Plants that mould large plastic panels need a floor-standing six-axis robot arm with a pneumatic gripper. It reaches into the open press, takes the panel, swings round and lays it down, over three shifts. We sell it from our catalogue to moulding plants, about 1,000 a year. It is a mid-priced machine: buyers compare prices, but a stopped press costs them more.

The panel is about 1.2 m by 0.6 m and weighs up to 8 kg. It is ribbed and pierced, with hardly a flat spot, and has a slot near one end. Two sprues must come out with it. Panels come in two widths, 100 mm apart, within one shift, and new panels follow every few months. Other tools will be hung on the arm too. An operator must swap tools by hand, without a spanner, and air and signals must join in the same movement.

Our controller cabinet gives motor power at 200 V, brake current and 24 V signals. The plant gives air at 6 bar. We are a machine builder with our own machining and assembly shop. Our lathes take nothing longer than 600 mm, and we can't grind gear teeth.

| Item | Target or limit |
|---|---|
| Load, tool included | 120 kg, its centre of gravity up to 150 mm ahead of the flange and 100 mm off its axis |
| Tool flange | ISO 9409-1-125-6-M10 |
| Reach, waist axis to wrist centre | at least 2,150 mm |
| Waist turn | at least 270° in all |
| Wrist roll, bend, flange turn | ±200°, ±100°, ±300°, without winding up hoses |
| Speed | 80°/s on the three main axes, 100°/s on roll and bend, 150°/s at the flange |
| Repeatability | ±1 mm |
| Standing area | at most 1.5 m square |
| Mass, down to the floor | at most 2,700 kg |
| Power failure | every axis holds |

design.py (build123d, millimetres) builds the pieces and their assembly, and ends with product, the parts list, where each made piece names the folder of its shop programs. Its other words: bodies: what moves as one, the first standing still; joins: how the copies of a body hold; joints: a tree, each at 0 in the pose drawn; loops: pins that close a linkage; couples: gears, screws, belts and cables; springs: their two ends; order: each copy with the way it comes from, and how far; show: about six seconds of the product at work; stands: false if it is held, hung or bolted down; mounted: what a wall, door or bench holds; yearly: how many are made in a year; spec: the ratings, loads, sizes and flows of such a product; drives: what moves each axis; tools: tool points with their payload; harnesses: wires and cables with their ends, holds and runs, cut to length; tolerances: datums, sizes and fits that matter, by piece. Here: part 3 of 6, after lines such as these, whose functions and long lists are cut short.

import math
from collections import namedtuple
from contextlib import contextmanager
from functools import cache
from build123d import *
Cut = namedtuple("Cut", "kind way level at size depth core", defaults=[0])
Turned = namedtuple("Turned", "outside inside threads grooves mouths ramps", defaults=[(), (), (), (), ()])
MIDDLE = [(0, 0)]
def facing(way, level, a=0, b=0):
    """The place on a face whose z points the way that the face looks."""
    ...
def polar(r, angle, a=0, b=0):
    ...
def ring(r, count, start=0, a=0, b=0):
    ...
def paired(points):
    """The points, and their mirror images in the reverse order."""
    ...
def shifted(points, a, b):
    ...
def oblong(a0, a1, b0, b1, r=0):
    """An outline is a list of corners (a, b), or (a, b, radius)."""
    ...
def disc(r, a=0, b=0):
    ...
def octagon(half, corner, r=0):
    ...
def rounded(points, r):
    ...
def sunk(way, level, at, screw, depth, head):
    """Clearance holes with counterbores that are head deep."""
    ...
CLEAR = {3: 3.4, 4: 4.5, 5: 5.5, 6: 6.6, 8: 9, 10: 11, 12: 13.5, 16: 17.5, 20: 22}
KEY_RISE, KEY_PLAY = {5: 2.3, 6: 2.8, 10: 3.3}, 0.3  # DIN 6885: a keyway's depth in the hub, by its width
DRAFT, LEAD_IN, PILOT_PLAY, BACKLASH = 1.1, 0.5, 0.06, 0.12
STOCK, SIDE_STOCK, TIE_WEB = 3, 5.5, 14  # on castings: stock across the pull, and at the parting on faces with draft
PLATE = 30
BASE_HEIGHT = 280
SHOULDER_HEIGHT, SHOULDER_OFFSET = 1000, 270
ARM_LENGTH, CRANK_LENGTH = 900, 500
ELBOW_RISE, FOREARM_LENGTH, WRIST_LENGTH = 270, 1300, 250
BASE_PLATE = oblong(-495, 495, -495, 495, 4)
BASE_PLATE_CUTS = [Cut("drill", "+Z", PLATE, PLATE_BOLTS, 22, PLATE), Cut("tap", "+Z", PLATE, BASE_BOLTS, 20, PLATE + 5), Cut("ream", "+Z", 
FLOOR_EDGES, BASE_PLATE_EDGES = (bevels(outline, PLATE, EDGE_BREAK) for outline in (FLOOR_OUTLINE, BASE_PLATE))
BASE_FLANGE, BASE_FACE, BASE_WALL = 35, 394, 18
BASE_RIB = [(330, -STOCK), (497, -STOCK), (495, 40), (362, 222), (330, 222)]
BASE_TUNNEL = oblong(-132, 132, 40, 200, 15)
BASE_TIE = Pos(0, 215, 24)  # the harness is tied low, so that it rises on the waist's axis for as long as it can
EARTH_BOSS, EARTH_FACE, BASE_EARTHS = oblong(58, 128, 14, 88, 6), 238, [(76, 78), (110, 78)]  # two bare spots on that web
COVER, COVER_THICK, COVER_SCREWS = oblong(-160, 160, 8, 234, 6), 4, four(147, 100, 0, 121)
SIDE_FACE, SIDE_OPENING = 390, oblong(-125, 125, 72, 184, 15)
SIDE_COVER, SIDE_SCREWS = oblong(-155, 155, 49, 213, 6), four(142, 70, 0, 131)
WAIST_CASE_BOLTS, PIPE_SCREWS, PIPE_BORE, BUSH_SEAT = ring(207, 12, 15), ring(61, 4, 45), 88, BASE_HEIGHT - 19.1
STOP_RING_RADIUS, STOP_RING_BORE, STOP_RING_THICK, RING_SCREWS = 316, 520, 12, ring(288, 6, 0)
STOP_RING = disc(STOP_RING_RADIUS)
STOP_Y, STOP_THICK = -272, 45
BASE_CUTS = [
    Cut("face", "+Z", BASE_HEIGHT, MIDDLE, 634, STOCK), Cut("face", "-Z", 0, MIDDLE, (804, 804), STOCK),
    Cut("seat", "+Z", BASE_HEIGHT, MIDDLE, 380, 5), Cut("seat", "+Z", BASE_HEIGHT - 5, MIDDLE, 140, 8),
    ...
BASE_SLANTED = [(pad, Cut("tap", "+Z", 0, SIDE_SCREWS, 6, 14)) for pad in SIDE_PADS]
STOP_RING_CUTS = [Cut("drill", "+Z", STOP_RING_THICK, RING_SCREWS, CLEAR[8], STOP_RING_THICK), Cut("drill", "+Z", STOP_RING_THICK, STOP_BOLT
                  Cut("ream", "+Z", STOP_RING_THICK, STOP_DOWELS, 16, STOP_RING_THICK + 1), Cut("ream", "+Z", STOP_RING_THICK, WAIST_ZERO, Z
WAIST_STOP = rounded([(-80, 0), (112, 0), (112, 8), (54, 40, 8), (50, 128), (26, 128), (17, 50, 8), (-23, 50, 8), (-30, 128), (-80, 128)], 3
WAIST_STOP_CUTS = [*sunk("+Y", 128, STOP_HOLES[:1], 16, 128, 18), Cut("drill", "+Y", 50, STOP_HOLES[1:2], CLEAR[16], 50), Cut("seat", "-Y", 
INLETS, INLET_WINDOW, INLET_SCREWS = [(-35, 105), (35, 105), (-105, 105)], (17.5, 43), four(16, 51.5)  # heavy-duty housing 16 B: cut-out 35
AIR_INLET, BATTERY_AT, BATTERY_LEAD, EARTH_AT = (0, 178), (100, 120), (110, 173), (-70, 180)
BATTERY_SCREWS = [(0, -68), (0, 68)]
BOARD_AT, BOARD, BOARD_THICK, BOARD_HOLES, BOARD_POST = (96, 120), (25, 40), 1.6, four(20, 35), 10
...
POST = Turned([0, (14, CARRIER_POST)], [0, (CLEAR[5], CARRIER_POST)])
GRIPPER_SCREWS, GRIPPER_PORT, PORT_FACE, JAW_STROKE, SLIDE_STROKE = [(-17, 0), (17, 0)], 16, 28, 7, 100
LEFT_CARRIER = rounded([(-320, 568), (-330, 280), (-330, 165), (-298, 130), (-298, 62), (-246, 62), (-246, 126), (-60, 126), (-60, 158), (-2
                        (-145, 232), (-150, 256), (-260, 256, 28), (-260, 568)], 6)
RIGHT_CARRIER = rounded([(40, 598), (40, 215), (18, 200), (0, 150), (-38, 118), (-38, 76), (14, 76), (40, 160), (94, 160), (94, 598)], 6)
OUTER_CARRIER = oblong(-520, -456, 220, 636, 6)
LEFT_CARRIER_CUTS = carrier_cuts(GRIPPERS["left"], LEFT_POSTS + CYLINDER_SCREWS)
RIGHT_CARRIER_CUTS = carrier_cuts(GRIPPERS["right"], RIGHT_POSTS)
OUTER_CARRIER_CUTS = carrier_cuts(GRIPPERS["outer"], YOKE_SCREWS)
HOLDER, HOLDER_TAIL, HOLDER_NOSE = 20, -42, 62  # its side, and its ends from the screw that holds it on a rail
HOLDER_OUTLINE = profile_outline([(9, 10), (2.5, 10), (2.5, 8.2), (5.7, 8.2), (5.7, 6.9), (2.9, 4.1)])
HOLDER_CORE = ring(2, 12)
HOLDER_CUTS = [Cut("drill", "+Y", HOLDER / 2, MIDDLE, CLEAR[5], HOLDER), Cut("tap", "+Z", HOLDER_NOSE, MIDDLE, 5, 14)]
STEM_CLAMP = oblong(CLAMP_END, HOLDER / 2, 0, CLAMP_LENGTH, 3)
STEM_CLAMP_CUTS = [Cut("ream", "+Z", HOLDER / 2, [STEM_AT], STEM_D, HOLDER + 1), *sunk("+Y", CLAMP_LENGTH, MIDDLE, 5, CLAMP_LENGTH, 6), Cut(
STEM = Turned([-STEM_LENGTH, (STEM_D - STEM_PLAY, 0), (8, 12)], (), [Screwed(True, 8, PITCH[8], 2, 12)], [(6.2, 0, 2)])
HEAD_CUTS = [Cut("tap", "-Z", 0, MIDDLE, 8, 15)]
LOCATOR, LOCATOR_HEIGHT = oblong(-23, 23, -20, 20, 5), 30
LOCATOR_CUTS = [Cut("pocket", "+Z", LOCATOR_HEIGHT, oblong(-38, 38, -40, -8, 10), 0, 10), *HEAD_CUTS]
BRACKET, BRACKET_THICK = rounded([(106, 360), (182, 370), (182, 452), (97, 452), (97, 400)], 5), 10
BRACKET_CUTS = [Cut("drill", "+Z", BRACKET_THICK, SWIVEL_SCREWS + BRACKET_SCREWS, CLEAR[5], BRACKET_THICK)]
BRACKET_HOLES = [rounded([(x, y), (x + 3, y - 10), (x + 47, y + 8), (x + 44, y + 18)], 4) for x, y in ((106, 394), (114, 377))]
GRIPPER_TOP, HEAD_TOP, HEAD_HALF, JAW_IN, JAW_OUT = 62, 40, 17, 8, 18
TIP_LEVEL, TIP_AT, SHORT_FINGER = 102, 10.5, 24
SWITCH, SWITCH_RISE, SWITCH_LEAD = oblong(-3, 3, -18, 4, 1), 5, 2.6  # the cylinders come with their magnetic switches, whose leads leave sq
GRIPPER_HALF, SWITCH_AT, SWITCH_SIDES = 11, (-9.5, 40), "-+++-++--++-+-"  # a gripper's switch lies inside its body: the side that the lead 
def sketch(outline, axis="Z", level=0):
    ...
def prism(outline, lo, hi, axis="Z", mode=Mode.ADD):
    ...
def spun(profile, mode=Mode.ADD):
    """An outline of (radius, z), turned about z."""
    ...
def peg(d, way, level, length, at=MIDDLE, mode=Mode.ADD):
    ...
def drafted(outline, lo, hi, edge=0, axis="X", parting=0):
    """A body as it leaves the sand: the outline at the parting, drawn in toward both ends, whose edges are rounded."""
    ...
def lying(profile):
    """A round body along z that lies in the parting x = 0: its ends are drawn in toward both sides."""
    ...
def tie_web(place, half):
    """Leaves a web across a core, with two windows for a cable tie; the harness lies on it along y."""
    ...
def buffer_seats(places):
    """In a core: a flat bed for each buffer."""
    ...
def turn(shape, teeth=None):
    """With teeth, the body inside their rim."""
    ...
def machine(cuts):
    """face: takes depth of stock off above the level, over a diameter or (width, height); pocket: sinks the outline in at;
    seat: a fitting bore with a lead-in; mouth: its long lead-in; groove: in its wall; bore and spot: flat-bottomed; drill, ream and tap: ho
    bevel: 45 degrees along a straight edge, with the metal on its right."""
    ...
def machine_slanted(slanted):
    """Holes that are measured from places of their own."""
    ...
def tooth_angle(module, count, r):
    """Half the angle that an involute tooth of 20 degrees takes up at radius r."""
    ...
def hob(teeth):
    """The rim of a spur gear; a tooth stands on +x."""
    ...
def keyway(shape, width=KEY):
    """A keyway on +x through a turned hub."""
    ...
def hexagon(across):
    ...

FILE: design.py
@cache
def make_base_plate():
    with BuildPart() as plate:
        prism(BASE_PLATE, 0, PLATE)
        machine(BASE_PLATE_CUTS + BASE_PLATE_EDGES)
    return plate.part


@cache
def base_skin():
    with BuildPart() as rib:
        add(drafted(oblong(300, 520, -14, 14), -STOCK, 230, 0, "Z", -STOCK))
        prism(BASE_RIB, -20, 20, "Y", Mode.INTERSECT)
    with BuildPart() as skin:
        for outline, top, edge in [(octagon(393, 90, 12), BASE_FLANGE + 2, 4), (octagon(350, 182, 30), 225, 8), (oblong(-166, 166, -410, 410, 12), 238, 4),
                                   (oblong(-SIDE_FACE, SIDE_FACE, -172, 172, 16), 220, 8), (disc(334), 250, 6), (disc(320), BASE_HEIGHT + STOCK, 0)]:
            add(drafted(outline, -STOCK, top, edge, "Z", -STOCK))
        with PolarLocations(0, 4, 45):
            add(rib.part)
        prism(oblong(-420, 420, -BASE_FACE - STOCK, BASE_FACE + STOCK), -10, BASE_HEIGHT + 10, mode=Mode.INTERSECT)
    return skin.part


@cache
def base_room():
    with BuildPart() as room:
        add(drafted(octagon(350 - BASE_WALL, 172, 30), -50, 205, 12, "Z", -STOCK))
        add(drafted(oblong(BASE_WALL - SIDE_FACE, SIDE_FACE - BASE_WALL, -154, 154, 20), -45, 200, 10, "Z", -STOCK))
        prism(SIDE_OPENING, -420, 420, "X")
        add(drafted(disc(268), -STOCK, 245, 15, "Z", -STOCK))
        prism(BASE_TUNNEL, -420, 420, "Y")
        tie_web(BASE_TIE, 340)
        prism(EARTH_BOSS, EARTH_FACE - 24, EARTH_FACE + 2, "Y", Mode.SUBTRACT)
    return room.part


@cache
def make_base():
    with BuildPart() as base:
        add(base_skin())
        add(base_room(), mode=Mode.SUBTRACT)
        machine(BASE_CUTS)
        machine_slanted(BASE_SLANTED)
    return base.part


@cache
def make_base_cover():
    with BuildPart() as cover:
        prism(COVER, 0, COVER_THICK)
        peg(CLEAR[6], "+Z", 0, COVER_THICK, COVER_SCREWS, Mode.SUBTRACT)
        machine(BASE_COVER_CUTS)
    return cover.part


@cache
def make_side_cover():
    with BuildPart() as cover:
        prism(SIDE_COVER, 0, COVER_THICK)
        peg(CLEAR[6], "+Z", 0, COVER_THICK, SIDE_SCREWS, Mode.SUBTRACT)
    return cover.part


def inlet_windows():
    return [oblong(a - INLET_WINDOW[0], a + INLET_WINDOW[0], b - INLET_WINDOW[1], b + INLET_WINDOW[1], 3) for a, b in INLETS] + [disc(6, *BATTERY_LEAD)]


@cache
def make_connector_panel():
    with BuildPart() as panel:
        prism(COVER, 0, COVER_THICK)
        peg(CLEAR[6], "+Z", 0, COVER_THICK, COVER_SCREWS, Mode.SUBTRACT)
        for window in inlet_windows():
            prism(window, 0, COVER_THICK, mode=Mode.SUBTRACT)
        machine(PANEL_CUTS)
    return panel.part


@cache
def make_panel_socket():
    w, h = INLET_WINDOW
    with BuildPart() as socket:
        prism(oblong(-w - 4, w + 4, -h - 14.5, h + 14.5, 4), 0, 4)
        prism(oblong(-w - 3, w + 3, -h - 3, h + 3, 4), 4, 28)
        prism(oblong(1 - w, w - 1, 1 - h, h - 1, 3), -10, 0)
        prism(oblong(-w, w, -h, h, 3), 14, 28, mode=Mode.SUBTRACT)
        peg(CLEAR[4], "+Z", 0, 4, INLET_SCREWS, Mode.SUBTRACT)
    return socket.part


@cache
def make_air_inlet():
    with BuildPart() as union:
        turn(Turned([-14, (10, 0), (15, 24)]))
        prism(hexagon(17), 0, 7)
        peg(5, "+Z", -14, 38, mode=Mode.SUBTRACT)
    return union.part


@cache
def make_battery_box():
    with BuildPart() as box:
        prism(oblong(-38, 38, -75, 75, 5), 0, 4)
        prism(oblong(-38, 38, -62, 62, 8), 4, 42)
        fillet(box.edges().group_by(Axis.Z)[-1], 4)
        peg(CLEAR[4], "+Z", 0, 4, BATTERY_SCREWS, Mode.SUBTRACT)
    return box.part


@cache
def make_board_post():
    with BuildPart() as post:
        prism(hexagon(5.5), 0, BOARD_POST)
        peg(3, "-Z", 0, 4)
        peg(3, "-Z", BOARD_POST, 7, mode=Mode.SUBTRACT)
    return post.part


@cache
def make_backup_board():
    with BuildPart() as board:
        prism(oblong(-BOARD[0], BOARD[0], -BOARD[1], BOARD[1]), 0, BOARD_THICK)
        peg(3.2, "+Z", 0, BOARD_THICK, BOARD_HOLES, Mode.SUBTRACT)
    return board.part


@cache
def make_stop_ring():
    with BuildPart() as plate:
        prism(STOP_RING, 0, STOP_RING_THICK)
        Hole(STOP_RING_BORE / 2)
        chamfer(plate.edges().group_by(Axis.Z)[-1], LEAD_IN)
        machine(STOP_RING_CUTS)
    return plate.part


@cache
def make_waist_stop():
    with BuildPart() as stop:
        prism(WAIST_STOP, 0, STOP_THICK)
        machine(WAIST_STOP_CUTS)
    return stop.part


# ---- Servo motors and their plugs
def socket_level(servo, z):
    return -(servo.body if z < servo.length else servo.cap) - SOCKET


def stator(servo):
    pilot = servo.spigot - PILOT_PLAY
    with BuildPart() as motor:
        turn(Turned([-SPIGOT, (pilot, 1)], grooves=[(servo.spigot - 2 * GROOVE_DEPTH, -6, -2)]))
        prism(octagon(servo.flange, servo.flange / 8, 3), 0, servo.thick)
        prism(octagon(servo.body - 2, servo.corner - 1, 6), servo.thick, servo.length)
        prism(octagon(servo.body, servo.corner, 4), servo.power - 32, servo.length)  # the brake's housing
        peg(36, "-Y", 2 - servo.body, SOCKET + 2, [(0, z) for z in (servo.power, servo.coder) if z < servo.length])
        peg(22, "+Y", -servo.body - SOCKET, SOCKET, [(0, z) for z in (servo.power, servo.coder) if z < servo.length], Mode.SUBTRACT)
        peg(CLEAR[servo.bolt], "+Z", 0, servo.thick, servo.bolts, Mode.SUBTRACT)
        peg(servo.shaft + 0.1, "+Z", -SPIGOT, servo.length, mode=Mode.SUBTRACT)
        peg(servo.body + 2, "+Z", 29, servo.power - 68, mode=Mode.SUBTRACT)
    return motor.part


def shaft_end(servo):
    return [Cut("tap", "-Z", -servo.reach, MIDDLE, 8, 22)]


def rotor(servo):
    with BuildPart() as shaft:
        turn(Turned([-servo.reach, (servo.shaft - 0.02, 30), (servo.body, servo.power - 40), (servo.shaft - 0.02, servo.length - SPIGOT - 1)]))
        prism(oblong(-servo.key / 2, servo.key / 2, 2 - servo.reach, -12, servo.key / 2), 0, servo.shaft / 2 + KEY_RISE[servo.key] - KEY_PLAY, "X")  # DIN 6885, h9 in JS9
        machine(shaft_end(servo))
    return shaft.part


def coder(servo):
    with BuildPart() as cap:
        prism(octagon(servo.cap, min(0.58 * servo.cap, servo.corner), 8), servo.length, servo.cap_end)
        fillet(cap.edges().group_by(Axis.Z)[-1], 5)
        if servo.coder > servo.length:
            peg(36, "-Y", 2 - servo.cap, SOCKET + 2, [(0, servo.coder)])
            peg(22, "+Y", -servo.cap - SOCKET, SOCKET, [(0, servo.coder)], Mode.SUBTRACT)
    return cap.part


def elbow_plug(plug):
    """It stands on its socket along z; the cable leaves toward +x."""
    with BuildPart() as shell:
        turn(Turned([1 - SOCKET, (22, 0), (plug.d + 4, 20), (plug.d - 6, plug.rise)]))
        with Locations((0, 0, plug.rise)):
            Sphere(plug.d / 2)
        peg(plug.d - 10, "+X", 0, plug.run, [(0, plug.rise)])
        peg(plug.d - 4, "+X", plug.run - 12, 10, [(0, plug.rise)])
    return shell.part


@cache
def make_main_motor():
    return stator(MAIN)


@cache
def make_main_rotor():
    return rotor(MAIN)


@cache
def make_main_encoder():
    return coder(MAIN)

@cache
def make_wrist_motor():
    return stator(SMALL)


@cache
def make_wrist_rotor():
    return rotor(SMALL)


@cache
def make_wrist_encoder():
    return coder(SMALL)


@cache
def make_large_plug():
    return elbow_plug(LARGE_PLUG)


@cache
def make_small_plug():
    return elbow_plug(SMALL_PLUG)


# ---- Waist
@cache
def make_waist_reducer_case():
    with BuildPart() as case:
        turn(WAIST_CASE)
        peg(CLEAR[12], "+Z", 0, 30, WAIST_CASE_BOLTS, Mode.SUBTRACT)
    return case.part


@cache
def make_waist_reducer_output():
    with BuildPart() as carrier:
        turn(WAIST_CARRIER)
        machine(WAIST_CARRIER_CUTS)
    return carrier.part


@cache
def make_waist_reducer_input():
    with BuildPart() as sleeve:
        turn(WAIST_INPUT)
        machine(WAIST_INPUT_CUTS)
    return sleeve.part


@cache
def make_cable_pipe():
    with BuildPart() as pipe:
        turn(CABLE_PIPE)
        machine(CABLE_PIPE_CUTS)
    return pipe.part


@cache
def make_pipe_bush():
    with BuildPart() as bush:
        turn(PIPE_BUSH)
    return bush.part


@cache
def make_centre_gear():
    with BuildPart() as gear:
        turn(CENTRE_GEAR, CENTRE_TEETH)
        machine(CENTRE_GEAR_CUTS)
        hob(CENTRE_TEETH)
    return gear.part


@cache
def make_waist_pinion():
    with BuildPart() as pinion:
        turn(WAIST_PINION, WAIST_TEETH)
        keyway(WAIST_PINION, MAIN.key)
        machine(WAIST_PINION_CUTS)
        hob(WAIST_TEETH)
    return pinion.part


@cache
def foot_skin():
    with BuildPart() as skin:
        spun(FOOT_SKIN)
        add(drafted(FOOT_DOG, FOOT_RIM, 130, 2, "Z", FOOT_RIM))  # meets the waist stop
        add(drafted(FOOT_CAM, FOOT_RIM, 150, 3, "Z", FOOT_RIM))
    return skin.part


@cache
def foot_room():
    with BuildPart() as room:
        spun(FOOT_ROOM)
        prism(oblong(-50, 50, -214, -170, 10), FOOT_HUB, 115, mode=Mode.SUBTRACT)  # a floor under the pinion keeps the grease in
        peg(90, "+Z", WAIST_TOP - 2, 39, [WAIST_MOTOR_AT])
        for angle in FOOT_PORT_ANGLES:  # grease ways between the bolts
            add(Rot(0, 0, angle) * prism(oblong(120, 186, -13, 13, 8), 116, 137, mode=Mode.PRIVATE))
    return room.part


@cache
def make_turret_foot():
    with BuildPart() as foot:
        add(foot_skin())
        add(foot_room(), mode=Mode.SUBTRACT)
        machine(FOOT_CUTS)
        machine_slanted(FOOT_SLANTED)
    return foot.part


# ---- Turret and shoulder
@cache
def turret_skin():
    with BuildPart() as box:
        add(drafted(TURRET_SIDE, -CHEEK_OUT, CHEEK_OUT))
        prism(TURRET_PLAN, -600, 0, mode=Mode.INTERSECT)
    with BuildPart() as flange:
        add(drafted(oblong(0, 540, TURRET_FLOOR - SIDE_STOCK, TURRET_FLOOR + TURRET_FLANGE + 6), -260, 260))
        prism(disc(FOOT_RADIUS - 3, 0, SHOULDER_OFFSET), -600, 0, mode=Mode.INTERSECT)
    with BuildPart() as skin:
        add([box.part, flange.part])
        add(drafted(CHEEK, 2 - CHEEK_OUT, CHEEK_OUT - 2, 4))
        add(drafted(disc(169), -CHEEK_OUT - STOCK, CHEEK_OUT + STOCK))
        add(drafted(BEAK, 4 - CHEEK_OUT, CHEEK_OUT - 4, 5))
        add(drafted(paired([(74, 120, 10), (50, EAR_RISE + 56, 50)]), -EAR_OUT - 2, EAR_OUT + 2, 4))
        add(drafted(oblong(HATCH_FACE - 6, -80, -533, -272, 8), -162, 162))
        add(drafted(shifted(HAND_PAD, *HAND_AT), HAND_FACE - STOCK, 0))
    return skin.part


@cache
def turret_room():
    with BuildPart() as hollow:
        add(drafted(TURRET_ROOM, -190, 190))
        prism(TURRET_ROOM_PLAN, -600, 0, mode=Mode.INTERSECT)
        prism(CRANK_RIB, -80, 80, "X", Mode.SUBTRACT)
    with BuildPart() as room:
        add(hollow.part)
        add(drafted(HUB_SLOT, -CHEEK_IN, CHEEK_IN))
        add(drafted(SHELF, -166, 166))
        add(drafted(CRANK_WAY, -CRANK_HALF - 15, CRANK_HALF + 15))
        add(drafted(HATCH_OPENING, -130, 130, 10))
        add(drafted(shifted(HAND_HOLE, *HAND_AT), HAND_FACE - 35, 0))
        add(drafted(oblong(0, 350, -610, -480, 16), -108, 108, 8))  # round the waist motor and the pipe
        add(drafted(oblong(30, 270, -330, -120, 16), -66, 26, 8))  # the harness's way to the arm
        peg(242, "+X", -240, 480)  # for both reducers
        tie_web(WAIST_TIE, 190)
        tie_web(SHOULDER_TIE, 50)
        peg(300, "+X", 0, CHEEK_IN + 5)  # round the hub bearing's keepers
        prism(HEEL_STEP, -CHEEK_IN - 1, -76, "X", Mode.SUBTRACT)
        buffer_seats(TURRET_BUFFERS)
    return room.part


@cache
def make_turret():
    with BuildPart() as turret:
        add(turret_skin())
        add(turret_room(), mode=Mode.SUBTRACT)
        machine(TURRET_CUTS)
        machine_slanted(TURRET_SLANTED)
    return turret.part


@cache
def make_turret_hatch():
    with BuildPart() as hatch:
        prism(HATCH, 0, HATCH_THICK)
        peg(CLEAR[6], "+Z", 0, HATCH_THICK, HATCH_SCREWS, Mode.SUBTRACT)
    return hatch.part


@cache
def make_hand_cover():
    with BuildPart() as cover:
        prism(HAND_COVER, 0, HATCH_THICK)
        peg(CLEAR[6], "+Z", 0, HATCH_THICK, HAND_SCREWS, Mode.SUBTRACT)
    return cover.part


def gland(bore):
    with BuildPart() as insert:
        turn(Turned([-15, (GLAND + 0.6, 0), (GLAND + 10, 5), (bore + 10, 12)], [-15, (bore, 12)]))
    return insert.part


@cache
def make_turret_gland():
    return gland(13.5)


@cache
def make_elbow_gland():
    return gland(24)


def p_clip(bore):
    with BuildPart() as clip:
        prism(oblong(-8, 8, -8, CLIP_REACH, 3), 0, 2)
        peg(bore + 5, "+X", -8, 16, [(CLIP_REACH, bore / 2 + 3)])
        peg(bore, "+X", -8, 16, [(CLIP_REACH, bore / 2 + 3)], Mode.SUBTRACT)
        Hole(CLEAR[6] / 2)
    return clip.part


@cache
def make_cable_clip():
    return p_clip(CLIP_BORE)


@cache
def make_post_clip():
    return p_clip(POST_CLIP_BORE)


def buffer_block(outline, thick, holes):
    with BuildPart() as buffer:
        prism(outline, 0, thick)
        fillet(buffer.edges().group_by(Axis.Z)[-1], 3)
        machine(sunk("+Z", thick, holes, 8, thick, thick - 6))
    return buffer.part


@cache
def make_arm_buffer():
    return buffer_block(BUFFER, BUFFER_THICK, BUFFER_SCREWS)


@cache
def make_waist_buffer():
    return buffer_block(DOG_BUFFER, DOG_BUFFER_THICK, DOG_BUFFER_SCREWS)


@cache
def make_link_buffer():
    with BuildPart() as buffer:
        spun([(0, -18), (6, -18), (6, 0), (35, 0), (35, LINK_BUFFER_HEIGHT, 6), (0, LINK_BUFFER_HEIGHT)])
    return buffer.part


@cache
def make_shoulder_reducer_case():
    with BuildPart() as case:
        turn(SHOULDER_CASE)
        machine([Cut("drill", "+Z", CHEEK_OUT, PLATE_RING, CLEAR[12], CHEEK_OUT - CASE_SEAT), *sunk("+Z", CHEEK_OUT, CASE_RING, 12, CHEEK_OUT - CASE_SEAT, 13)])
    return case.part


@cache
def make_shoulder_reducer_output():
    with BuildPart() as carrier:
        turn(SHOULDER_OUTPUT)
        peg(CLEAR[16], "+Z", OUTPUT_FACE, 120, HUB_BOLTS, Mode.SUBTRACT)
        peg(12, "+Z", OUTPUT_FACE, 16, HUB_DOWEL, Mode.SUBTRACT)
        peg(56, "-Z", 210, 6, ring(66, 3, 30), Mode.SUBTRACT)  # the ends of its three eccentric shafts
        peg(26, "+Z", 204, 6, ring(66, 3, 30))
    return carrier.part


@cache
def make_shoulder_reducer_input():
    with BuildPart() as shaft:
        turn(SHOULDER_INPUT)
        prism(oblong(0, MAIN.shaft / 2 + KEY_RISE[MAIN.key], -MAIN.key / 2, MAIN.key / 2), MOTOR_FACE - MAIN.reach, 250, mode=Mode.SUBTRACT)
    return shaft.part


@cache
def make_motor_plate():
    with BuildPart() as plate:
        turn(MOTOR_PLATE)
        machine(MOTOR_PLATE_CUTS)
    return plate.part


@cache
def make_grease_nipple():
    with BuildPart() as nipple:
        turn(Turned([-7, (8, 0), (5, 11), (7, 16)]))
        prism(hexagon(11), 0, 6)
    return nipple.part


# ---- Lower arm and linkage
def arm_section(z, half, front, back, wall=0):
    lean = half * math.tan(math.radians(DRAFT + 0.2))
    half, front, back = half - wall, front + wall, back - wall
    return sketch([(0, front), (half, front + lean, 16), (half, back - lean, 16), (0, back), (-half, back - lean, 16), (-half, front + lean, 16)], "Z", z)


def arm_heel(lo, hi):
    return Rot(BACK_STOP, 0, 0) * Pos(0, 0, -1.8) * drafted(rounded(HEEL, 6), lo, hi)[0]  # lowered by its draft


@cache
def arm_skin():
    with BuildPart() as skin:
        loft([arm_section(*row) for row in ARM_ROWS], ruled=True)
        add(drafted(disc(HUB_RADIUS), -HUB_HALF - STOCK, HUB_HALF + STOCK, 7))
        add(drafted(YOKE, -YOKE_OUT - STOCK, YOKE_OUT + STOCK, 8))
        add(drafted(ARM_PAD, -88, 88, 4))
        add(drafted(oblong(72, LINK_BUFFER_SEAT + 3.5, LINK_BUFFER_AT[0][1] - 39, LINK_BUFFER_AT[0][1] + 39, 3), -38, 38))
        add(arm_heel(-HUB_HALF + 3, 0))
        add(drafted(disc(108), -HUB_HALF - 5, -OUTPUT_FACE - STOCK, 3, parting=-HUB_HALF - 5), mode=Mode.SUBTRACT)
    return skin.part


@cache
def arm_room():
    with BuildPart() as room:
        add(drafted(CRANK_SLOT, SLOT_RIGHT, SLOT_LEFT))
        add(arm_skin() & prism(CRANK_ARCH, 30, 100, "Y", Mode.PRIVATE), mode=Mode.SUBTRACT)
        loft([arm_section(*row, ARM_WALL) for row in (*ARM_ROWS[:2], (ARM_ROWS[2][0] - 10, *ARM_ROWS[2][1:]), (745, 88, -90, 86))], ruled=True)
        prism(ARM_HEAD, -150, 150, "X", Mode.SUBTRACT)
        prism(ARM_MOUTH, 700, 750)
        prism(ARM_HAND_HOLE, 20, 100, "Y")
        add(drafted(ELBOW_SLOT, -YOKE_IN, YOKE_IN, 5))
        add(drafted(disc(52, 0, ARM_LENGTH), -200, 200))
        peg(240, "+X", -104, 44, mode=Mode.SUBTRACT)  # the boss for the reducer's bolts
        peg(330, "+X", SLOT_LEFT, 10, mode=Mode.SUBTRACT)
        add(drafted(disc(126), 0, 165))
        add(drafted(oblong(55, LINK_BUFFER_SEAT - 14, LINK_BUFFER_AT[0][1] - 39, LINK_BUFFER_AT[0][1] + 39, 5), -38, 38, 4))  # the wall keeps its thickness behind the buffer's pad
        for place in ARM_TIES:
            tie_web(place, 150)
    return room.part


@cache
def make_lower_arm():
    with BuildPart() as arm:
        add(arm_skin())
        add(arm_room(), mode=Mode.SUBTRACT)
        machine(ARM_CUTS)
    return arm.part


@cache
def crank_skin():
    with BuildPart() as skin:
        add(drafted(CRANK_WEB, 34, OUTPUT_FACE - 3, 8, parting=CRANK_PARTING))
        add(drafted(disc(108), CRANK_PARTING, OUTPUT_FACE + STOCK, parting=CRANK_PARTING))
        add(drafted(CRANK_HEAD, -CRANK_HALF - 2, CRANK_HALF + 2, 6, parting=CRANK_PARTING))
    return skin.part


@cache
def crank_room():
    with BuildPart() as room:
        prism(CRANK_CHAMBER, -110, 110, "X")
        prism(oblong(415, 540, -50, 70), -66, 66, "X", Mode.SUBTRACT)
        prism(LINK_SLOT, -LINK_HALF - 3, LINK_HALF + 3, "X")
        peg(PIN_CORE, "+X", -165, 330, [(CRANK_LENGTH, 0)])
    return room.part


@cache
def make_crank():
    with BuildPart() as crank:
        add(crank_skin())
        add(crank_room(), mode=Mode.SUBTRACT)
        machine(CRANK_CUTS)
    return crank.part


@cache
def weight_skin():
    with BuildPart() as skin:
        add(drafted(WEIGHT, -203, 203, 9))
    return skin.part


@cache
def weight_room():
    with BuildPart() as room:
        add(drafted(WEIGHT_NOTCH, -50, 50))
        buffer_seats([WEIGHT_BUFFER])
    return room.part


@cache
def weight_slots():
    with BuildPart() as comb:
        add(drafted(oblong(600, 780, -190, -130, 6), -160, 160))
        for x, front, back in WEIGHT_SLOTS:
            prism(rounded([(612, -150), (745, -150), (772, -60), (772, back - 22), (740, back), (612, front)], 10), x - 8, x + 8, "X")
    return comb.part


@cache
def make_counterweight():
    with BuildPart() as weight:
        add(weight_skin())
        add([weight_room(), weight_slots()], mode=Mode.SUBTRACT)
        machine(WEIGHT_CUTS)
        machine_slanted(WEIGHT_SLANTED)
    return weight.part


@cache
def link_skin():
    with BuildPart() as skin:
        add(drafted(oblong(-28, 28, 0, ARM_LENGTH, 10), -38, 38, 6))
        for y, z in LINK_ENDS:
            add(drafted(disc(52, y, z), -LINK_HALF - STOCK, LINK_HALF + STOCK))
    return skin.part


@cache
def make_rear_link():
    with BuildPart() as link:
        add(link_skin())
        machine(LINK_CUTS)
    return link.part


@cache
def make_crank_pin():
    with BuildPart() as pin:
        turn(CRANK_PIN)
        machine(CRANK_PIN_CUTS)
    return pin.part


@cache
def make_crank_cap():
    with BuildPart() as cap:
        turn(CRANK_CAP)
    return cap.part


@cache
def make_tail_pin():
    with BuildPart() as pin:
        turn(TAIL_PIN)
        machine(TAIL_PIN_CUTS)
    return pin.part


@cache
def make_tail_cap():
    with BuildPart() as cap:
        turn(TAIL_CAP)
    return cap.part


@cache
def make_link_spacer():
    with BuildPart() as spacer:
        turn(LINK_SPACER)
    return spacer.part


@cache
def make_trunnion_shim():
    with BuildPart() as shim:
        prism(SHIM, 0, SHIM_THICK)
        for opening in SHIM_HOLES:
            prism(opening, 0, SHIM_THICK, mode=Mode.SUBTRACT)
    return shim.part


@cache
def make_elbow_trunnion():
    with BuildPart() as trunnion:
        turn(TRUNNION)
        machine(TRUNNION_CUTS)
    return trunnion.part


# ---- Balancers
@cache
def make_ear_pin():
    with BuildPart() as pin:
        turn(EAR_PIN)
        machine(EAR_PIN_CUTS)
    return pin.part


@cache
def make_arm_pin():
    with BuildPart() as pin:
        turn(ARM_PIN)
        machine(ARM_PIN_CUTS)
    return pin.part


@cache
def make_balancer_eye():
    with BuildPart() as eye:
        prism(EYE, EYE_BACK, EYE_FRONT)
        machine(EYE_CUTS)
    return eye.part


@cache
def make_eye_cap():
    with BuildPart() as cap:
        turn(EYE_CAP)
    return cap.part


@cache
def make_can_tube():
    with BuildPart() as tube:
        turn(CAN_TUBE)
    return tube.part


@cache
def make_can_end():
    with BuildPart() as end:
        turn(CAN_END)
    return end.part


@cache
def make_can_lid():
    with BuildPart() as lid:
        turn(CAN_LID)
        machine(CAN_LID_CUTS)
    return lid.part


@cache
def make_rod_bush():
    with BuildPart() as bush:
        turn(ROD_BUSH)
    return bush.part


@cache
def make_balancer_rod():
    with BuildPart() as rod:
        turn(ROD)
        machine(ROD_CUTS)
    return rod.part


@cache
def make_spring_plate():
    with BuildPart() as plate:
        turn(PISTON)
        machine(PISTON_CUTS)
    return plate.part


@cache
def make_guide_band():
    with BuildPart() as band:
        spun(oblong(CAN_BORE / 2 - BAND_THICK, CAN_BORE / 2 - 0.04, 0.1, BAND_GROOVE - 0.1))
        prism(oblong(0, CAN_BORE, -3, 3), 0, BAND_GROOVE, mode=Mode.SUBTRACT)
    return band.part


def coil(spring):
    with BuildPart() as tube:
        spun(oblong(spring.outer / 2 - spring.wire, spring.outer / 2, 0, spring.fitted))
    return tube.part


@cache
def make_outer_spring():
    return coil(OUTER_SPRING)


@cache
def make_inner_spring():
    return coil(INNER_SPRING)


# ---- Elbow and forearm
@cache
def elbow_skin():
    with BuildPart() as skin:
        add(drafted(ELBOW_SIDE, -TAIL_HALF - 2, TAIL_HALF + 2, 6))
        add(facing("-Y", 0, 0, ELBOW_RISE) * lying(BARREL))
    return skin.part


@cache
def elbow_room():
    with BuildPart() as room:
        add(drafted(ELBOW_CHANNEL, -80, 80, 8))
        add(drafted(TAIL_SLOT, -LINK_HALF - 3, LINK_HALF + 3))
        for way, x in (("+X", ELBOW_BOSS), ("-X", -ELBOW_BOSS)):
            peg(2 * ELBOW_BOSS_RADIUS, way, x, 40, mode=Mode.SUBTRACT)  # bosses for the elbow's bearings
        peg(80, "+X", -130, 260)
        peg(PIN_CORE, "+X", -130, 260, [(CRANK_LENGTH, 0)])
        tie_web(ELBOW_TIE, 110)
        add(facing("-Y", 0, 0, ELBOW_RISE) * spun(BARREL_ROOM, Mode.PRIVATE))
    return room.part


@cache
def make_elbow_housing():
    with BuildPart() as housing:
        add(elbow_skin())
        add(elbow_room(), mode=Mode.SUBTRACT)
        machine(ELBOW_CUTS)
    return housing.part


@cache
def gearbox_skin():
    back = GEARBOX_BACK - STOCK
    with BuildPart() as skin:
        add(drafted(disc(160), GEARBOX_PARTING, BARREL_BACK + STOCK, 0, "Z", GEARBOX_PARTING))
        add(drafted(disc(140), back, GEARBOX_PARTING, 0, "Z", GEARBOX_PARTING))
        for x, y in WRIST_MOTORS:
            add(drafted(disc(68, x, y), back, GEARBOX_PARTING, 0, "Z", GEARBOX_PARTING) + drafted(disc(68, x, y), GEARBOX_PARTING, 76, 12, "Z", GEARBOX_PARTING))
        prism([(GEARBOX_FLAT + 3, -40), (GEARBOX_FLAT, GEARBOX_PARTING), (GEARBOX_FLAT + 12, 100), (-200, 100), (-200, -40)], -200, 200, "X", Mode.SUBTRACT)
    return skin.part


@cache
def gearbox_room():
    with BuildPart() as room:
        add(drafted(disc(126), -55, GEARBOX_PARTING, 0, "Z", GEARBOX_PARTING))
        prism(oblong(-130, 130, -130, GEARBOX_FLAT + 16), -55, GEARBOX_PARTING, mode=Mode.SUBTRACT)
        peg(26, "+Z", -55, 118, BACK_SCREWS, Mode.SUBTRACT)
        peg(24, "+Z", -55, 118, BACK_DOWELS, Mode.SUBTRACT)
        add(drafted(disc(96), -65, 125, 0, "Z", GEARBOX_PARTING))
        for x, y in WRIST_MOTORS:
            add(drafted(disc(58, x, y), -60, 66, 3, "Z", GEARBOX_PARTING))
    return room.part

@cache
def make_gearbox():
    with BuildPart() as gearbox:
        add(gearbox_skin())
        add(gearbox_room(), mode=Mode.SUBTRACT)
        machine(GEARBOX_CUTS)
    return gearbox.part


@cache
def make_gearbox_plate():
    with BuildPart() as plate:
        prism(BACK_PLATE, 0, BACK_THICK)
        machine(BACK_PLATE_CUTS)
    return plate.part


@cache
def make_vent_valve():
    with BuildPart() as valve:
        turn(Turned([-8, (10, 0), (11, 10), (20, 20)]))
        prism(hexagon(14), 0, 6)
        peg(4, "+Z", -8, 16, mode=Mode.SUBTRACT)
    return valve.part


@cache
def make_cable_post():
    with BuildPart() as post:
        turn(CABLE_POST)
        machine(CABLE_POST_CUTS)
    return post.part


@cache
def make_roll_pinion():
    with BuildPart() as pinion:
        turn(ROLL_PINION, ROLL_PINION_TEETH)
        keyway(ROLL_PINION, SMALL.key)
        machine(PINION_CUTS)
        hob(ROLL_PINION_TEETH)
    return pinion.part


@cache
def make_bend_pinion():
    with BuildPart() as pinion:
        turn(BEND_PINION, BEND_PINION_TEETH)
        keyway(BEND_PINION, SMALL.key)
        machine(PINION_CUTS)
        hob(BEND_PINION_TEETH)
    return pinion.part


@cache
def make_twist_pinion():
    with BuildPart() as pinion:
        turn(TWIST_PINION, TWIST_PINION_TEETH)
        keyway(TWIST_PINION, SMALL.key)
        machine(PINION_CUTS)
        hob(TWIST_PINION_TEETH)
    return pinion.part


@cache
def make_roll_gear():
    with BuildPart() as gear:
        turn(ROLL_WHEEL, ROLL_WHEEL_TEETH)
        machine(ROLL_WHEEL_CUTS)
        hob(ROLL_WHEEL_TEETH)
    return gear.part


@cache
def make_bend_gear():
    with BuildPart() as gear:
        turn(BEND_WHEEL, BEND_WHEEL_TEETH)
        keyway(BEND_WHEEL)
        machine(BEND_WHEEL_CUTS)
        hob(BEND_WHEEL_TEETH)
    return gear.part


@cache
def make_twist_gear():
    with BuildPart() as gear:
        turn(TWIST_WHEEL, TWIST_WHEEL_TEETH)
        keyway(TWIST_WHEEL)
        machine(TWIST_WHEEL_CUTS)
        hob(TWIST_WHEEL_TEETH)
    return gear.part


@cache
def make_roll_reducer_case():
    with BuildPart() as case:
        turn(ROLL_CASE)
        peg(CLEAR[8], "+Z", 100, ROLL_SEAT - 100, ROLL_CASE_BOLTS, Mode.SUBTRACT)
    return case.part


@cache
def make_roll_reducer_output():
    with BuildPart() as output:
        turn(ROLL_OUTPUT)
        machine(ROLL_OUTPUT_CUTS)
    return output.part


@cache
def make_roll_reducer_input():
    with BuildPart() as generator:
        turn(ROLL_INPUT)
        machine(ROLL_INPUT_CUTS)
    return generator.part


@cache
def make_roll_tube():
    with BuildPart() as tube:
        spun(oblong(ROLL_TUBE / 2 - ROLL_WALL, ROLL_TUBE / 2, *ROLL_ENDS))
    return tube.part


@cache
def make_roll_flange():
    with BuildPart() as flange:
        turn(ROLL_FLANGE)
        machine(ROLL_FLANGE_CUTS)
    return flange.part


@cache
def make_roll_stub():
    with BuildPart() as stub:
        turn(ROLL_STUB)
        machine(ROLL_STUB_CUTS)
    return stub.part


@cache
def make_nose_ring():
    with BuildPart() as carrier:
        turn(NOSE_RING)
    return carrier.part


@cache
def make_wrist_neck():
    with BuildPart() as neck:
        turn(NECK)
        machine(NECK_CUTS + NECK_MARK)
    return neck.part


@cache
def make_wrist_collar():
    with BuildPart() as collar:
        prism(COLLAR, 0, COLLAR_THICK)
        machine(COLLAR_CUTS)
    return collar.part


@cache
def make_bend_shaft():
    with BuildPart() as shaft:
        turn(BEND_SHAFT)
        machine(BEND_SHAFT_CUTS)
    return shaft.part


@cache
def make_twist_shaft():
    d, z0, z1 = TWIST_SHAFT
    with BuildPart() as shaft:
        turn(Turned([z0, (d, z1)]))
        machine(TWIST_SHAFT_CUTS)
    return shaft.part


@cache
def make_steady_bush():
    with BuildPart() as bush:
        turn(STEADY_BUSH)
    return bush.part


@cache
def make_needle_bearing():
    with BuildPart() as cup:
        turn(Turned([0, (NEEDLE_SEAT + 0.08, NEEDLE_WIDTH)], [0, (TWIST_SHAFT[0] + 0.04, NEEDLE_WIDTH)]))  # a drawn cup is oversize until it is pressed in
    return cup.part


@cache
def make_thrust_ring(width):
    with BuildPart() as annulus:
        spun(oblong(TWIST_SHAFT[0] / 2 + 0.03, THRUST_OUTSIDE / 2, 0, width))
    return annulus.part


@cache
def forearm_skin():
    with BuildPart() as skin:
        add(lying(FOREARM_SKIN))
        for z in SERVICE_PADS:
            add(drafted(oblong(50, SERVICE_LEVEL + STOCK, z - 22, z + 22, 6), -29, 29, 4))
    return skin.part


@cache
def forearm_room():
    with BuildPart() as room:
        spun(FOREARM_ROOM)
    return room.part


@cache
def make_forearm():
    with BuildPart() as forearm:
        add(forearm_skin())
        add(forearm_room(), mode=Mode.SUBTRACT)
        machine(FOREARM_CUTS)
    return forearm.part


@cache
def make_pilot_ring():
    with BuildPart() as pilot:
        turn(PILOT_RING)
    return pilot.part


# ---- Wrist
@cache
def fork_skin():
    with BuildPart() as skin:
        add(drafted(DEEP_CHEEK, 0, DEEP_FACE + STOCK))
        add(drafted(FLAT_CHEEK, FLAT_FACE - STOCK, 0))
        loft([sketch([(0, -y), (x, 2 - y, r), (x, y - 2, r), (0, y), (-x, y - 2, r), (-x, 2 - y, r)], "Z", z) for z, x, y, r in FORK_ROWS], ruled=True)
        prism([(-90, FORK_ROOT - 2), (0, FORK_ROOT - 4), (90, FORK_ROOT - 2), (90, -220), (-90, -220)], -90, 90, "Y", Mode.SUBTRACT)
    return skin.part


@cache
def fork_room():
    with BuildPart() as room:
        add(drafted(FORK_THROAT, -FORK_GAP, FORK_GAP))
        add(drafted(disc(60), 0, 130))
        add(drafted(disc(71), 54, 130, parting=54))
        add(drafted(BEVEL_ROOM, -42, 42, 3))
        add(drafted(BEVEL_HUB_ROOM, 0, 51, 5))
    return room.part


@cache
def make_fork():
    with BuildPart() as fork:
        add(fork_skin())
        add(fork_room(), mode=Mode.SUBTRACT)
        machine(FORK_CUTS)
    return fork.part


@cache
def deep_cover_skin():
    with BuildPart() as skin:
        add(drafted(DEEP_COVER, DEEP_FACE - STOCK, DEEP_TOP + 2, 6, parting=DEEP_FACE - STOCK))
    return skin.part


@cache
def deep_cover_room():
    with BuildPart() as room:
        for outline in (disc(89.5), disc(30, 0, CROSS)):
            add(drafted(outline, DEEP_FACE - 13, 121, 2, parting=DEEP_FACE - STOCK))
    return room.part


@cache
def make_deep_cover():
    with BuildPart() as cover:
        add(deep_cover_skin())
        add(deep_cover_room(), mode=Mode.SUBTRACT)
        machine(DEEP_COVER_CUTS)
    return cover.part


@cache
def make_flat_cover():
    with BuildPart() as cover:
        prism(FLAT_COVER, 0, FLAT_COVER_THICK)
        for opening in FLAT_COVER_HOLES:
            prism(opening, 0, FLAT_COVER_THICK, mode=Mode.SUBTRACT)
        machine(FLAT_COVER_CUTS)
    return cover.part


@cache
def make_cheek_cap():
    with BuildPart() as cap:
        prism(CHEEK_CAP, 0, CHEEK_CAP_THICK)
        for opening in CHEEK_CAP_HOLES:
            prism(opening, 0, CHEEK_CAP_THICK, mode=Mode.SUBTRACT)
    return cap.part


def mitre_hub(gear, bore):
    return Turned([gear.web, (gear.hub, gear.back)], [0, (bore, gear.back)]), [Cut("tap", "-X", -gear.hub / 2, [(0, gear.back - 5)], 5, (gear.hub - bore) / 2 + 1)]


def mitre(gear, bore):
    """A straight mitre gear with its apex at the origin; a tooth and the keyway stand on +x."""
    pitch, slant = MODULE * gear.count / 2, math.sqrt(0.5)
    cone = pitch / slant
    toe = 1 - gear.width / cone

    def heel(rise, side=0):
        return Vector(pitch + rise * slant, side, pitch - rise * slant)

    flank = []
    for rise in (-1.25 * MODULE, -0.5 * MODULE, 0.25 * MODULE, 1.3 * MODULE):
        along, side = polar(cone + rise, 180 * slant / gear.count - tooth_angle(MODULE, gear.count / slant, cone + rise))
        flank.append((along - cone, side))
    section = [heel(rise, side) for rise, side in flank] + [heel(rise, -side) for rise, side in reversed(flank)]
    tip, root = heel(MODULE), heel(-1.6 * MODULE)
    hub, cuts = mitre_hub(gear, bore)
    with BuildPart() as gap:
        loft([Face(Wire.make_polygon([p * k for p in section])) for k in (0.9 * toe, 1.05)], ruled=True)
    with BuildPart() as wheel:
        spun([(bore / 2, gear.web), (root.X * toe - 2, gear.web), (root.X * toe, root.Z * toe), (tip.X * toe, tip.Z * toe), (tip.X, tip.Z), (root.X, root.Z),
              (gear.hub / 2, root.Z), (gear.hub / 2, gear.back), (bore / 2, gear.back)])
        with PolarLocations(0, gear.count, 180 / gear.count):
            add(gap.part, mode=Mode.SUBTRACT)
        keyway(hub)
        machine(cuts)
    return wheel.part


@cache
def make_shaft_bevel():
    return mitre(SHAFT_MITRE, BEND_JOURNAL)


@cache
def make_large_bevel():
    return mitre(LARGE_MITRE, 15)


@cache
def make_small_bevel():
    return mitre(SMALL_MITRE, 15)


@cache
def make_keeper_screw():
    with BuildPart() as screw:
        turn(Turned([-8, (4, 0), (12, 1.4), (7, 3)]))
        prism(hexagon(2.5), 1, 3, mode=Mode.SUBTRACT)
    return screw.part


@cache
def make_bevel_spacer():
    with BuildPart() as spacer:
        turn(SPACER)
    return spacer.part


@cache
def make_shaft_spacer():
    with BuildPart() as spacer:
        turn(SHAFT_SPACER)
    return spacer.part


@cache
def make_long_pinion():
    with BuildPart() as pinion:
        turn(LONG_PINION, LONG_TEETH)
        machine(LONG_PINION_CUTS)
        hob(LONG_TEETH)
    return pinion.part


@cache
def make_short_pinion():
    with BuildPart() as pinion:
        turn(SHORT_PINION, SHORT_TEETH)
        machine(SHORT_PINION_CUTS)
        hob(SHORT_TEETH)
    return pinion.part


@cache
def make_cheek_gear():
    with BuildPart() as gear:
        turn(CHEEK_GEAR, CHEEK_TEETH)
        keyway(CHEEK_GEAR)
        machine(CHEEK_GEAR_CUTS)
        hob(CHEEK_TEETH)
    return gear.part


@cache
def make_idler_gear():
    with BuildPart() as gear:
        turn(IDLER, IDLER_TEETH)
        machine(IDLER_CUTS)
        hob(IDLER_TEETH)
    return gear.part


@cache
def make_idler_pin():
    with BuildPart() as pin:
        turn(IDLER_PIN)
    return pin.part


@cache
def make_wrist_journal():
    with BuildPart() as journal:
        turn(JOURNAL)
        machine(JOURNAL_CUTS)
    return journal.part


@cache
def make_bend_reducer_case():
    with BuildPart() as case:
        turn(BEND_CASE)
        peg(CLEAR[6], "+Z", 82, 14, BEND_CASE_BOLTS, Mode.SUBTRACT)
        peg(58, "+Z", 82, 14, [(0, CROSS)], Mode.SUBTRACT)  # it passes the long pinion on its way in
    return case.part


@cache
def make_bend_reducer_output():
    with BuildPart() as carrier:
        turn(BEND_OUTPUT)
        machine(sunk("+Z", 92, BODY_BOLTS, 10, 47, 12))
    return carrier.part


@cache
def make_bend_reducer_input():
    with BuildPart() as shaft:
        turn(BEND_INPUT)
        machine(BEND_INPUT_CUTS)
    return shaft.part


@cache
def wrist_skin():
    with BuildPart() as skin:
        add(drafted(disc(58), -BODY_HALF - STOCK, BODY_HALF + STOCK))
        add(drafted(BODY_SIDE, 2 - BODY_HALF, BODY_HALF - 2, 10))
        add(lying(BODY_BELL))
        add(drafted(STAY_BOSS, -14, 14))
    return skin.part


@cache
def wrist_room():
    with BuildPart() as room:
        add(drafted(disc(31), -80, 27, 4))
        spun([(0, 0), (25.5, 0), (25.5, 204), (0, 205)])
    return room.part


@cache
def make_wrist_body():
    with BuildPart() as body:
        add(wrist_skin())
        add(wrist_room(), mode=Mode.SUBTRACT)
        machine(BODY_CUTS)
    return body.part


@cache
def make_wrist_quill():
    with BuildPart() as quill:
        turn(QUILL)
        machine(QUILL_CUTS + QUILL_MARK)
    return quill.part


@cache
def make_twist_reducer_case():
    with BuildPart() as case:
        turn(TWIST_CASE)
        peg(CLEAR[6], "+Z", QUILL_FRONT, 31, TWIST_CASE_BOLTS, Mode.SUBTRACT)
    return case.part


@cache
def make_twist_reducer_output():
    with BuildPart() as carrier:
        turn(TWIST_OUTPUT)
        machine(TWIST_OUTPUT_CUTS)
    return carrier.part


@cache
def make_twist_reducer_input():
    with BuildPart() as shaft:
        turn(TWIST_INPUT)
        machine(SHORT_PINION_CUTS)
    return shaft.part


@cache
def make_tool_flange():
    with BuildPart() as flange:
        turn(FLANGE)
        machine(FLANGE_CUTS + FLANGE_MARK)
    return flange.part


# ---- Services on the forearm
@cache
def make_service_plate():
    with BuildPart() as plate:
        prism(SERVICE_PLATE, 0, SERVICE_THICK)
        for opening in SERVICE_HOLES:
            prism(opening, 0, SERVICE_THICK, mode=Mode.SUBTRACT)
        machine(SERVICE_CUTS)
    return plate.part


@cache
def make_air_block():
    with BuildPart() as block:
        prism(oblong(-58, 58, -120, 120, 4), 30, 44)
        prism(oblong(-14, 14, -120, 120), 0, 30)
        peg(20, "+Z", 44, 22, BLOCK_PORTS)
        machine(AIR_BLOCK_CUTS + sunk("+Z", 44, BLOCK_SCREWS, 6, 44, 30))
    return block.part


@cache
def make_air_block_valves():
    with BuildPart() as valves:
        prism([(-56, -126), (50, -126), (50, 118), (14, 118), (14, -120), (-14, -120), (-14, -60), (-56, -60)], 9, 30)
        for k in range(6):
            prism(oblong(48, 60, 40 * k - 118, 40 * k - 84, 3), 5, 29)
        machine(sunk("+X", 60, VALVE_SCREWS, 4, 46, 14))
    return valves.part


@cache
def make_filter_can():
    with BuildPart() as can:
        turn(Turned([-10, (16, 0), (54, 14), (51, 116)]))
    return can.part


@cache
def make_terminal_strip():
    with BuildPart() as strip:
        prism(oblong(-18, 18, -130, 130, 2), 0, 6)
        prism(paired([(30, 6), (30, 62)]), -114, 114, "Y")
        for k in range(12):
            prism(paired([(44, 6), (44, 32), (33, 36), (33, 56), (20, 70)]), 19 * k - 113, 19 * k - 96, "Y")
        peg(CLEAR[6], "+Z", 0, 6, TERMINAL_SCREWS, Mode.SUBTRACT)
    return strip.part


@cache
def make_hose_clamp():
    with BuildPart() as clamp:
        prism(oblong(-12, 12, -41, 41, 10), 0, 6)
        peg(44, "+Z", 0, 24)
        peg(31.5, "-Z", 0, SERVICE_THICK + 2)
        peg(25, "-Z", 24, 40, mode=Mode.SUBTRACT)
        peg(CLEAR[6], "+Z", 0, 6, CLAMP_SCREWS, Mode.SUBTRACT)
    return clamp.part


# ---- Rotary union and tool changer
@cache
def make_union_stator():
    with BuildPart() as housing:
        turn(UNION_STATOR)
        prism(UNION_STAY, -12, 12, "X")
        add(OUTLET_PLACE * spun([(0, -OUTLET_LENGTH - 9), (20, -OUTLET_LENGTH - 9), (20, -18), (16, -14), (16, 0), (0, 0)], Mode.PRIVATE))
        peg(CLEAR[8], "+Y", STAY_FACE, STAY_THICK + 1, shifted(STAY_AT, 0, -WRIST_LENGTH), Mode.SUBTRACT)
    return housing.part


@cache
def make_union_rotor():
    with BuildPart() as hub:
        prism(UNION_TONGUE, UNION_FLANGE, 0)
        peg(190, "-Z", 0, -UNION_FLANGE, mode=Mode.SUBTRACT)
        turn(UNION_ROTOR)
        peg(10.2, "-Z", 0, 7, COUPLER_PORTS, Mode.SUBTRACT)
        machine(UNION_CUTS)
    return hub.part


@cache
def make_changer_plate():
    with BuildPart() as plate:
        prism(CHANGER, 0, CHANGER_THICK)
        machine(CHANGER_CUTS)
    return plate.part


@cache
def make_changer_pilot():
    with BuildPart() as pilot:
        turn(CHANGER_PILOT)
    return pilot.part


@cache
def make_changer_gib():
    with BuildPart() as gib:
        prism(GIB, CHANGER_THICK, GIB_TOP)
        machine(GIB_CUTS)
    return gib.part


@cache
def make_clamp_gib():
    with BuildPart() as gib:
        prism(CLAMP_GIB, CHANGER_THICK, CLAMP_TOP)
        machine(CLAMP_GIB_CUTS)
    return gib.part


@cache
def make_tool_slide():
    with BuildPart() as slide:
        prism(SLIDE, CHANGER_THICK, SLIDE_TOP)
        machine(SLIDE_CUTS)
    return slide.part


@cache
def make_slide_catch():
    with BuildPart() as catch:
        turn(Turned([-CATCH_TIP, (5, -CATCH_THREAD), (10, 0), (12, 10), (21, 28)]))
        prism(hexagon(14), 0, 6)
    return catch.part


@cache
def make_clamp_lever():
    with BuildPart() as lever:
        turn(Turned([7, (10, 64), (17, 70), (21, 92)]))
        spun([(0, 0), (3.5, 2.1), (3.5, 7), (0, 7)])
        prism(rounded([(0, 74), (-66, 98), (-66, 107), (0, 91)], 3), -6, 6, "X")
    return lever.part

@cache
def make_multi_coupling():
    with BuildPart() as coupling:
        prism(oblong(22, 98, -178, -126, 5), 0, COUPLER_TOP)
        chamfer(coupling.edges().group_by(Axis.Z)[-1], 2)
        prism(oblong(8, 84, -200, -176, 4), 8, 36)
        prism(oblong(-62, 24, -188, COUPLING_FACE, 4), 20, COUPLER_TOP - 3)
        peg(8.1, "-Y", COUPLING_FACE, 14, COUPLING_PINS, Mode.SUBTRACT)
        with Locations([facing("-Z", 0, *p) for p in COUPLER_PORTS]):
            add(spun([(0, 0), (5, 0), (5, 5), (4, 6), (0, 6)], Mode.PRIVATE))
        machine(COUPLER_CUTS + sunk("+Z", COUPLER_TOP, COUPLER_SCREWS, 6, COUPLER_TOP, COUPLER_TOP - COUPLER_SEAT))
    return coupling.part


@cache
def make_air_tap():
    with BuildPart() as tap:
        turn(Turned([-8, (10, 0), (16, 9), (21, 24), (15, 30)]))
        prism(hexagon(19), 0, 7)
        peg(8, "-Z", 30, 12, mode=Mode.SUBTRACT)
    return tap.part


@cache
def make_tool_coupling():
    with BuildPart() as coupling:
        prism(oblong(-62, -2, COUPLING_FACE, -125, 3), 22, 41)
        peg(19, "-Z", COUPLING_OUTLET[2], 6, [COUPLING_OUTLET[:2]])
        with Locations([facing("-Y", COUPLING_FACE, *p) for p in COUPLING_PINS]):
            add(spun([(0, 0), (4, 0), (4, 9), (2.5, 12), (0, 12)], Mode.PRIVATE))
        machine(sunk("-Y", COUPLING_FACE, COUPLING_SCREWS, 6, 40, 7))
    return coupling.part


# ---- Gripper
def rail(name):
    place, start, end = {**LONG_RAILS, **CROSS_RAILS}[name]
    with BuildPart() as profile:
        prism(PROFILE_OUTLINE, start, end)
        prism(PROFILE_CORE, start, end, mode=Mode.SUBTRACT)
    return profile.part


@cache
def make_right_rail():
    return rail("Right rail")


@cache
def make_middle_rail():
    return rail("Middle rail")


@cache
def make_left_rail():
    return rail("Left rail")


@cache
def make_top_rail():
    return rail("Top rail")


@cache
def make_swivel_rail():
    return rail("Swivel rail")


@cache
def make_carrier_rail():
    return rail("Carrier rail")


@cache
def make_locator_rail():
    return rail("Locator rail")


@cache
def make_bottom_rail():
    return rail("Bottom rail")


@cache
def make_rail_cap():
    with BuildPart() as cap:
        prism(oblong(-PROFILE / 2, PROFILE / 2, -PROFILE / 2, PROFILE / 2, 2), 0, 4)
        prism(PROFILE_CORE, -8, 0)
    return cap.part


@cache
def make_slot_nut():
    with BuildPart() as nut:
        prism(paired([(5, -7.6), (7.6, -4.6), (7.6, -SLOT_LIP), (3.9, -SLOT_LIP), (3.9, -0.6)]), -7, 7, "Y")
        Hole(2.5)
    return nut.part


@cache
def make_mounting_plate():
    with BuildPart() as plate:
        prism(MOUNT, 0, MOUNT_THICK)
        for opening in MOUNT_HOLES:
            prism(opening, 0, MOUNT_THICK, mode=Mode.SUBTRACT)
    return plate.part


@cache
def make_cross_plate():
    with BuildPart() as plate:
        prism(CROSS_PLATE, 0, CROSS_PLATE_THICK)
        for opening in CROSS_PLATE_HOLES:
            prism(opening, 0, CROSS_PLATE_THICK, mode=Mode.SUBTRACT)
    return plate.part


@cache
def make_carrier_post():
    with BuildPart() as post:
        turn(POST)
    return post.part


@cache
def make_left_carrier():
    with BuildPart() as carrier:
        prism(LEFT_CARRIER, 0, CARRIER_THICK)
        machine(LEFT_CARRIER_CUTS)
    return carrier.part


@cache
def make_right_carrier():
    with BuildPart() as carrier:
        prism(RIGHT_CARRIER, 0, CARRIER_THICK)
        machine(RIGHT_CARRIER_CUTS)
    return carrier.part


@cache
def make_outer_carrier():
    with BuildPart() as carrier:
        prism(OUTER_CARRIER, 0, CARRIER_THICK)
        machine(OUTER_CARRIER_CUTS)
    return carrier.part


@cache
def make_holder_arm():
    with BuildPart() as arm:
        prism(HOLDER_OUTLINE, HOLDER_TAIL, HOLDER_NOSE)
        prism(HOLDER_CORE, HOLDER_TAIL, HOLDER_NOSE, mode=Mode.SUBTRACT)
        machine(HOLDER_CUTS)
    return arm.part


@cache
def make_stem_clamp():
    with BuildPart() as clamp:
        prism(STEM_CLAMP, -HOLDER / 2, HOLDER / 2)
        machine(STEM_CLAMP_CUTS)
    return clamp.part


@cache
def make_holder_stem():
    with BuildPart() as stem:
        turn(STEM)
    return stem.part


@cache
def make_locator_block():
    with BuildPart() as block:
        prism(LOCATOR, 0, LOCATOR_HEIGHT)
        machine(LOCATOR_CUTS)
    return block.part


@cache
def make_swivel_bracket():
    with BuildPart() as bracket:
        prism(BRACKET, 0, BRACKET_THICK)
        for opening in BRACKET_HOLES:
            prism(opening, 0, BRACKET_THICK, mode=Mode.SUBTRACT)
        machine(BRACKET_CUTS)
    return bracket.part


def tongue(y, mode=Mode.ADD):
    """The end of the finger that wears the rubber tip."""
    prism(oblong(-4, 4, y - 2, y + 2), TIP_LEVEL, TIP_LEVEL + 13, mode=mode)


def jaw_guide(top):
    """The closed way for both jaws, and a push-in fitting for each side of the piston."""
    prism(oblong(-7, 7, -JAW_OUT, JAW_OUT), top - 10, top - 5, mode=Mode.SUBTRACT)
    for side in (1, -1):
        prism(oblong(-4, 4, side * (JAW_IN - JAW_STROKE), side * JAW_OUT), top - 5, top, mode=Mode.SUBTRACT)
    with Locations([facing("+Y", PORT_FACE, x, GRIPPER_PORT) for x in (-4.5, 4.5)]):
        add(spun([(0, -14), (4.2, -14), (4.2, -4), (3, -4), (3, -2), (4, -2), (4, 0), (0, 0)], Mode.PRIVATE))


def jaw_foot(top):
    """Rack, slide and the finger's seat, with 0.05 of play in the guide."""
    prism([(0.2, top - 9.95), (6.95, top - 9.95), (6.95, top - 5.05), (3.95, top - 5.05), (3.95, top + 0.05), (8, top + 0.05), (8, top + 8),
           (-8, top + 8), (-8, top + 0.05), (-3.95, top + 0.05), (-3.95, top - 4.95), (0.2, top - 4.95)], JAW_IN, JAW_OUT, "Y")
    prism(oblong(0.2, 6.95, -JAW_IN, JAW_IN), top - 9.95, top - 6)


@cache
def make_air_gripper():
    with BuildPart() as gripper:
        prism(oblong(-22, 22, -15, 15, 4), 0, 6)
        prism(octagon(16, 2), 6, GRIPPER_TOP - 13)
        prism(oblong(-9, 9, -21, 21), GRIPPER_TOP - 13, GRIPPER_TOP)
        for side in (1, -1):
            prism(oblong(side * GRIPPER_HALF, side * 23, -17, 17), 6, GRIPPER_TOP, mode=Mode.SUBTRACT)
            prism(oblong(side * (GRIPPER_HALF - 2.5), side * 12, 1, 5), 10, GRIPPER_TOP - 13, mode=Mode.SUBTRACT)  # slot for a second switch
        peg(4, "+X", -GRIPPER_HALF, 2 * GRIPPER_HALF, [(-8, 16), (10.5, 36)], Mode.SUBTRACT)
        jaw_guide(GRIPPER_TOP)
        peg(CLEAR[4], "+Z", 0, 6, GRIPPER_SCREWS, Mode.SUBTRACT)
    return gripper.part


def long_finger():
    root = GRIPPER_TOP + 8
    jaw_foot(GRIPPER_TOP)
    prism([(JAW_IN, root), (JAW_OUT + 2, root), (JAW_OUT + 2, TIP_LEVEL - 12), (JAW_OUT - 3, TIP_LEVEL), (JAW_IN, TIP_LEVEL)], -8, 8, "X")
    peg(5.5, "-Y", JAW_OUT + 2, 2, [(0, root + 5), (0, root + 14)], Mode.SUBTRACT)


@cache
def make_gripper_jaw():
    with BuildPart() as jaw:
        long_finger()
        tongue(TIP_AT)
    return jaw.part


@cache
def make_plain_jaw():
    with BuildPart() as jaw:
        long_finger()
        prism([(JAW_IN, TIP_LEVEL), (JAW_OUT - 3, TIP_LEVEL), (JAW_IN + 3, TIP_LEVEL + 14), (JAW_IN - 0.5, TIP_LEVEL + 14), (JAW_IN - 0.5, TIP_LEVEL + 1)], -6, 6, "X")
    return jaw.part


@cache
def make_finger_tip():
    with BuildPart() as tip:
        prism(oblong(-6, 6, -4.5, 4.5, 2), TIP_LEVEL, TIP_LEVEL + 16)
        tongue(0, Mode.SUBTRACT)
    return tip.part


@cache
def make_head_gripper():
    with BuildPart() as gripper:
        prism(oblong(-HEAD_HALF, HEAD_HALF, -21, 21, 6), 0, HEAD_TOP)
        chamfer(gripper.edges().group_by(Axis.Z)[-1], 2)
        jaw_guide(HEAD_TOP)
        machine(HEAD_CUTS)
    return gripper.part


def short_finger():
    root, tip = HEAD_TOP + 8, HEAD_TOP + SHORT_FINGER
    jaw_foot(HEAD_TOP)
    prism([(JAW_IN, root), (JAW_OUT - 2, root), (JAW_IN + 4, tip), (JAW_IN - 0.5, tip), (JAW_IN - 0.5, tip - 6), (JAW_IN, tip - 7)], -6, 6, "X")


@cache
def make_head_jaw():
    with BuildPart() as jaw:
        short_finger()
    return jaw.part


@cache
def make_notched_jaw():
    with BuildPart() as jaw:
        short_finger()
        prism([(-3, JAW_IN - 1), (3, JAW_IN - 1), (0, JAW_IN + 2)], HEAD_TOP + SHORT_FINGER - 8, HEAD_TOP + SHORT_FINGER, mode=Mode.SUBTRACT)  # it centres the sprue
    return jaw.part


def end_switches(places):
    with BuildPart(mode=Mode.PRIVATE) as switch:
        prism(SWITCH, 0, SWITCH_RISE)
    add([place * switch.part for place in places])
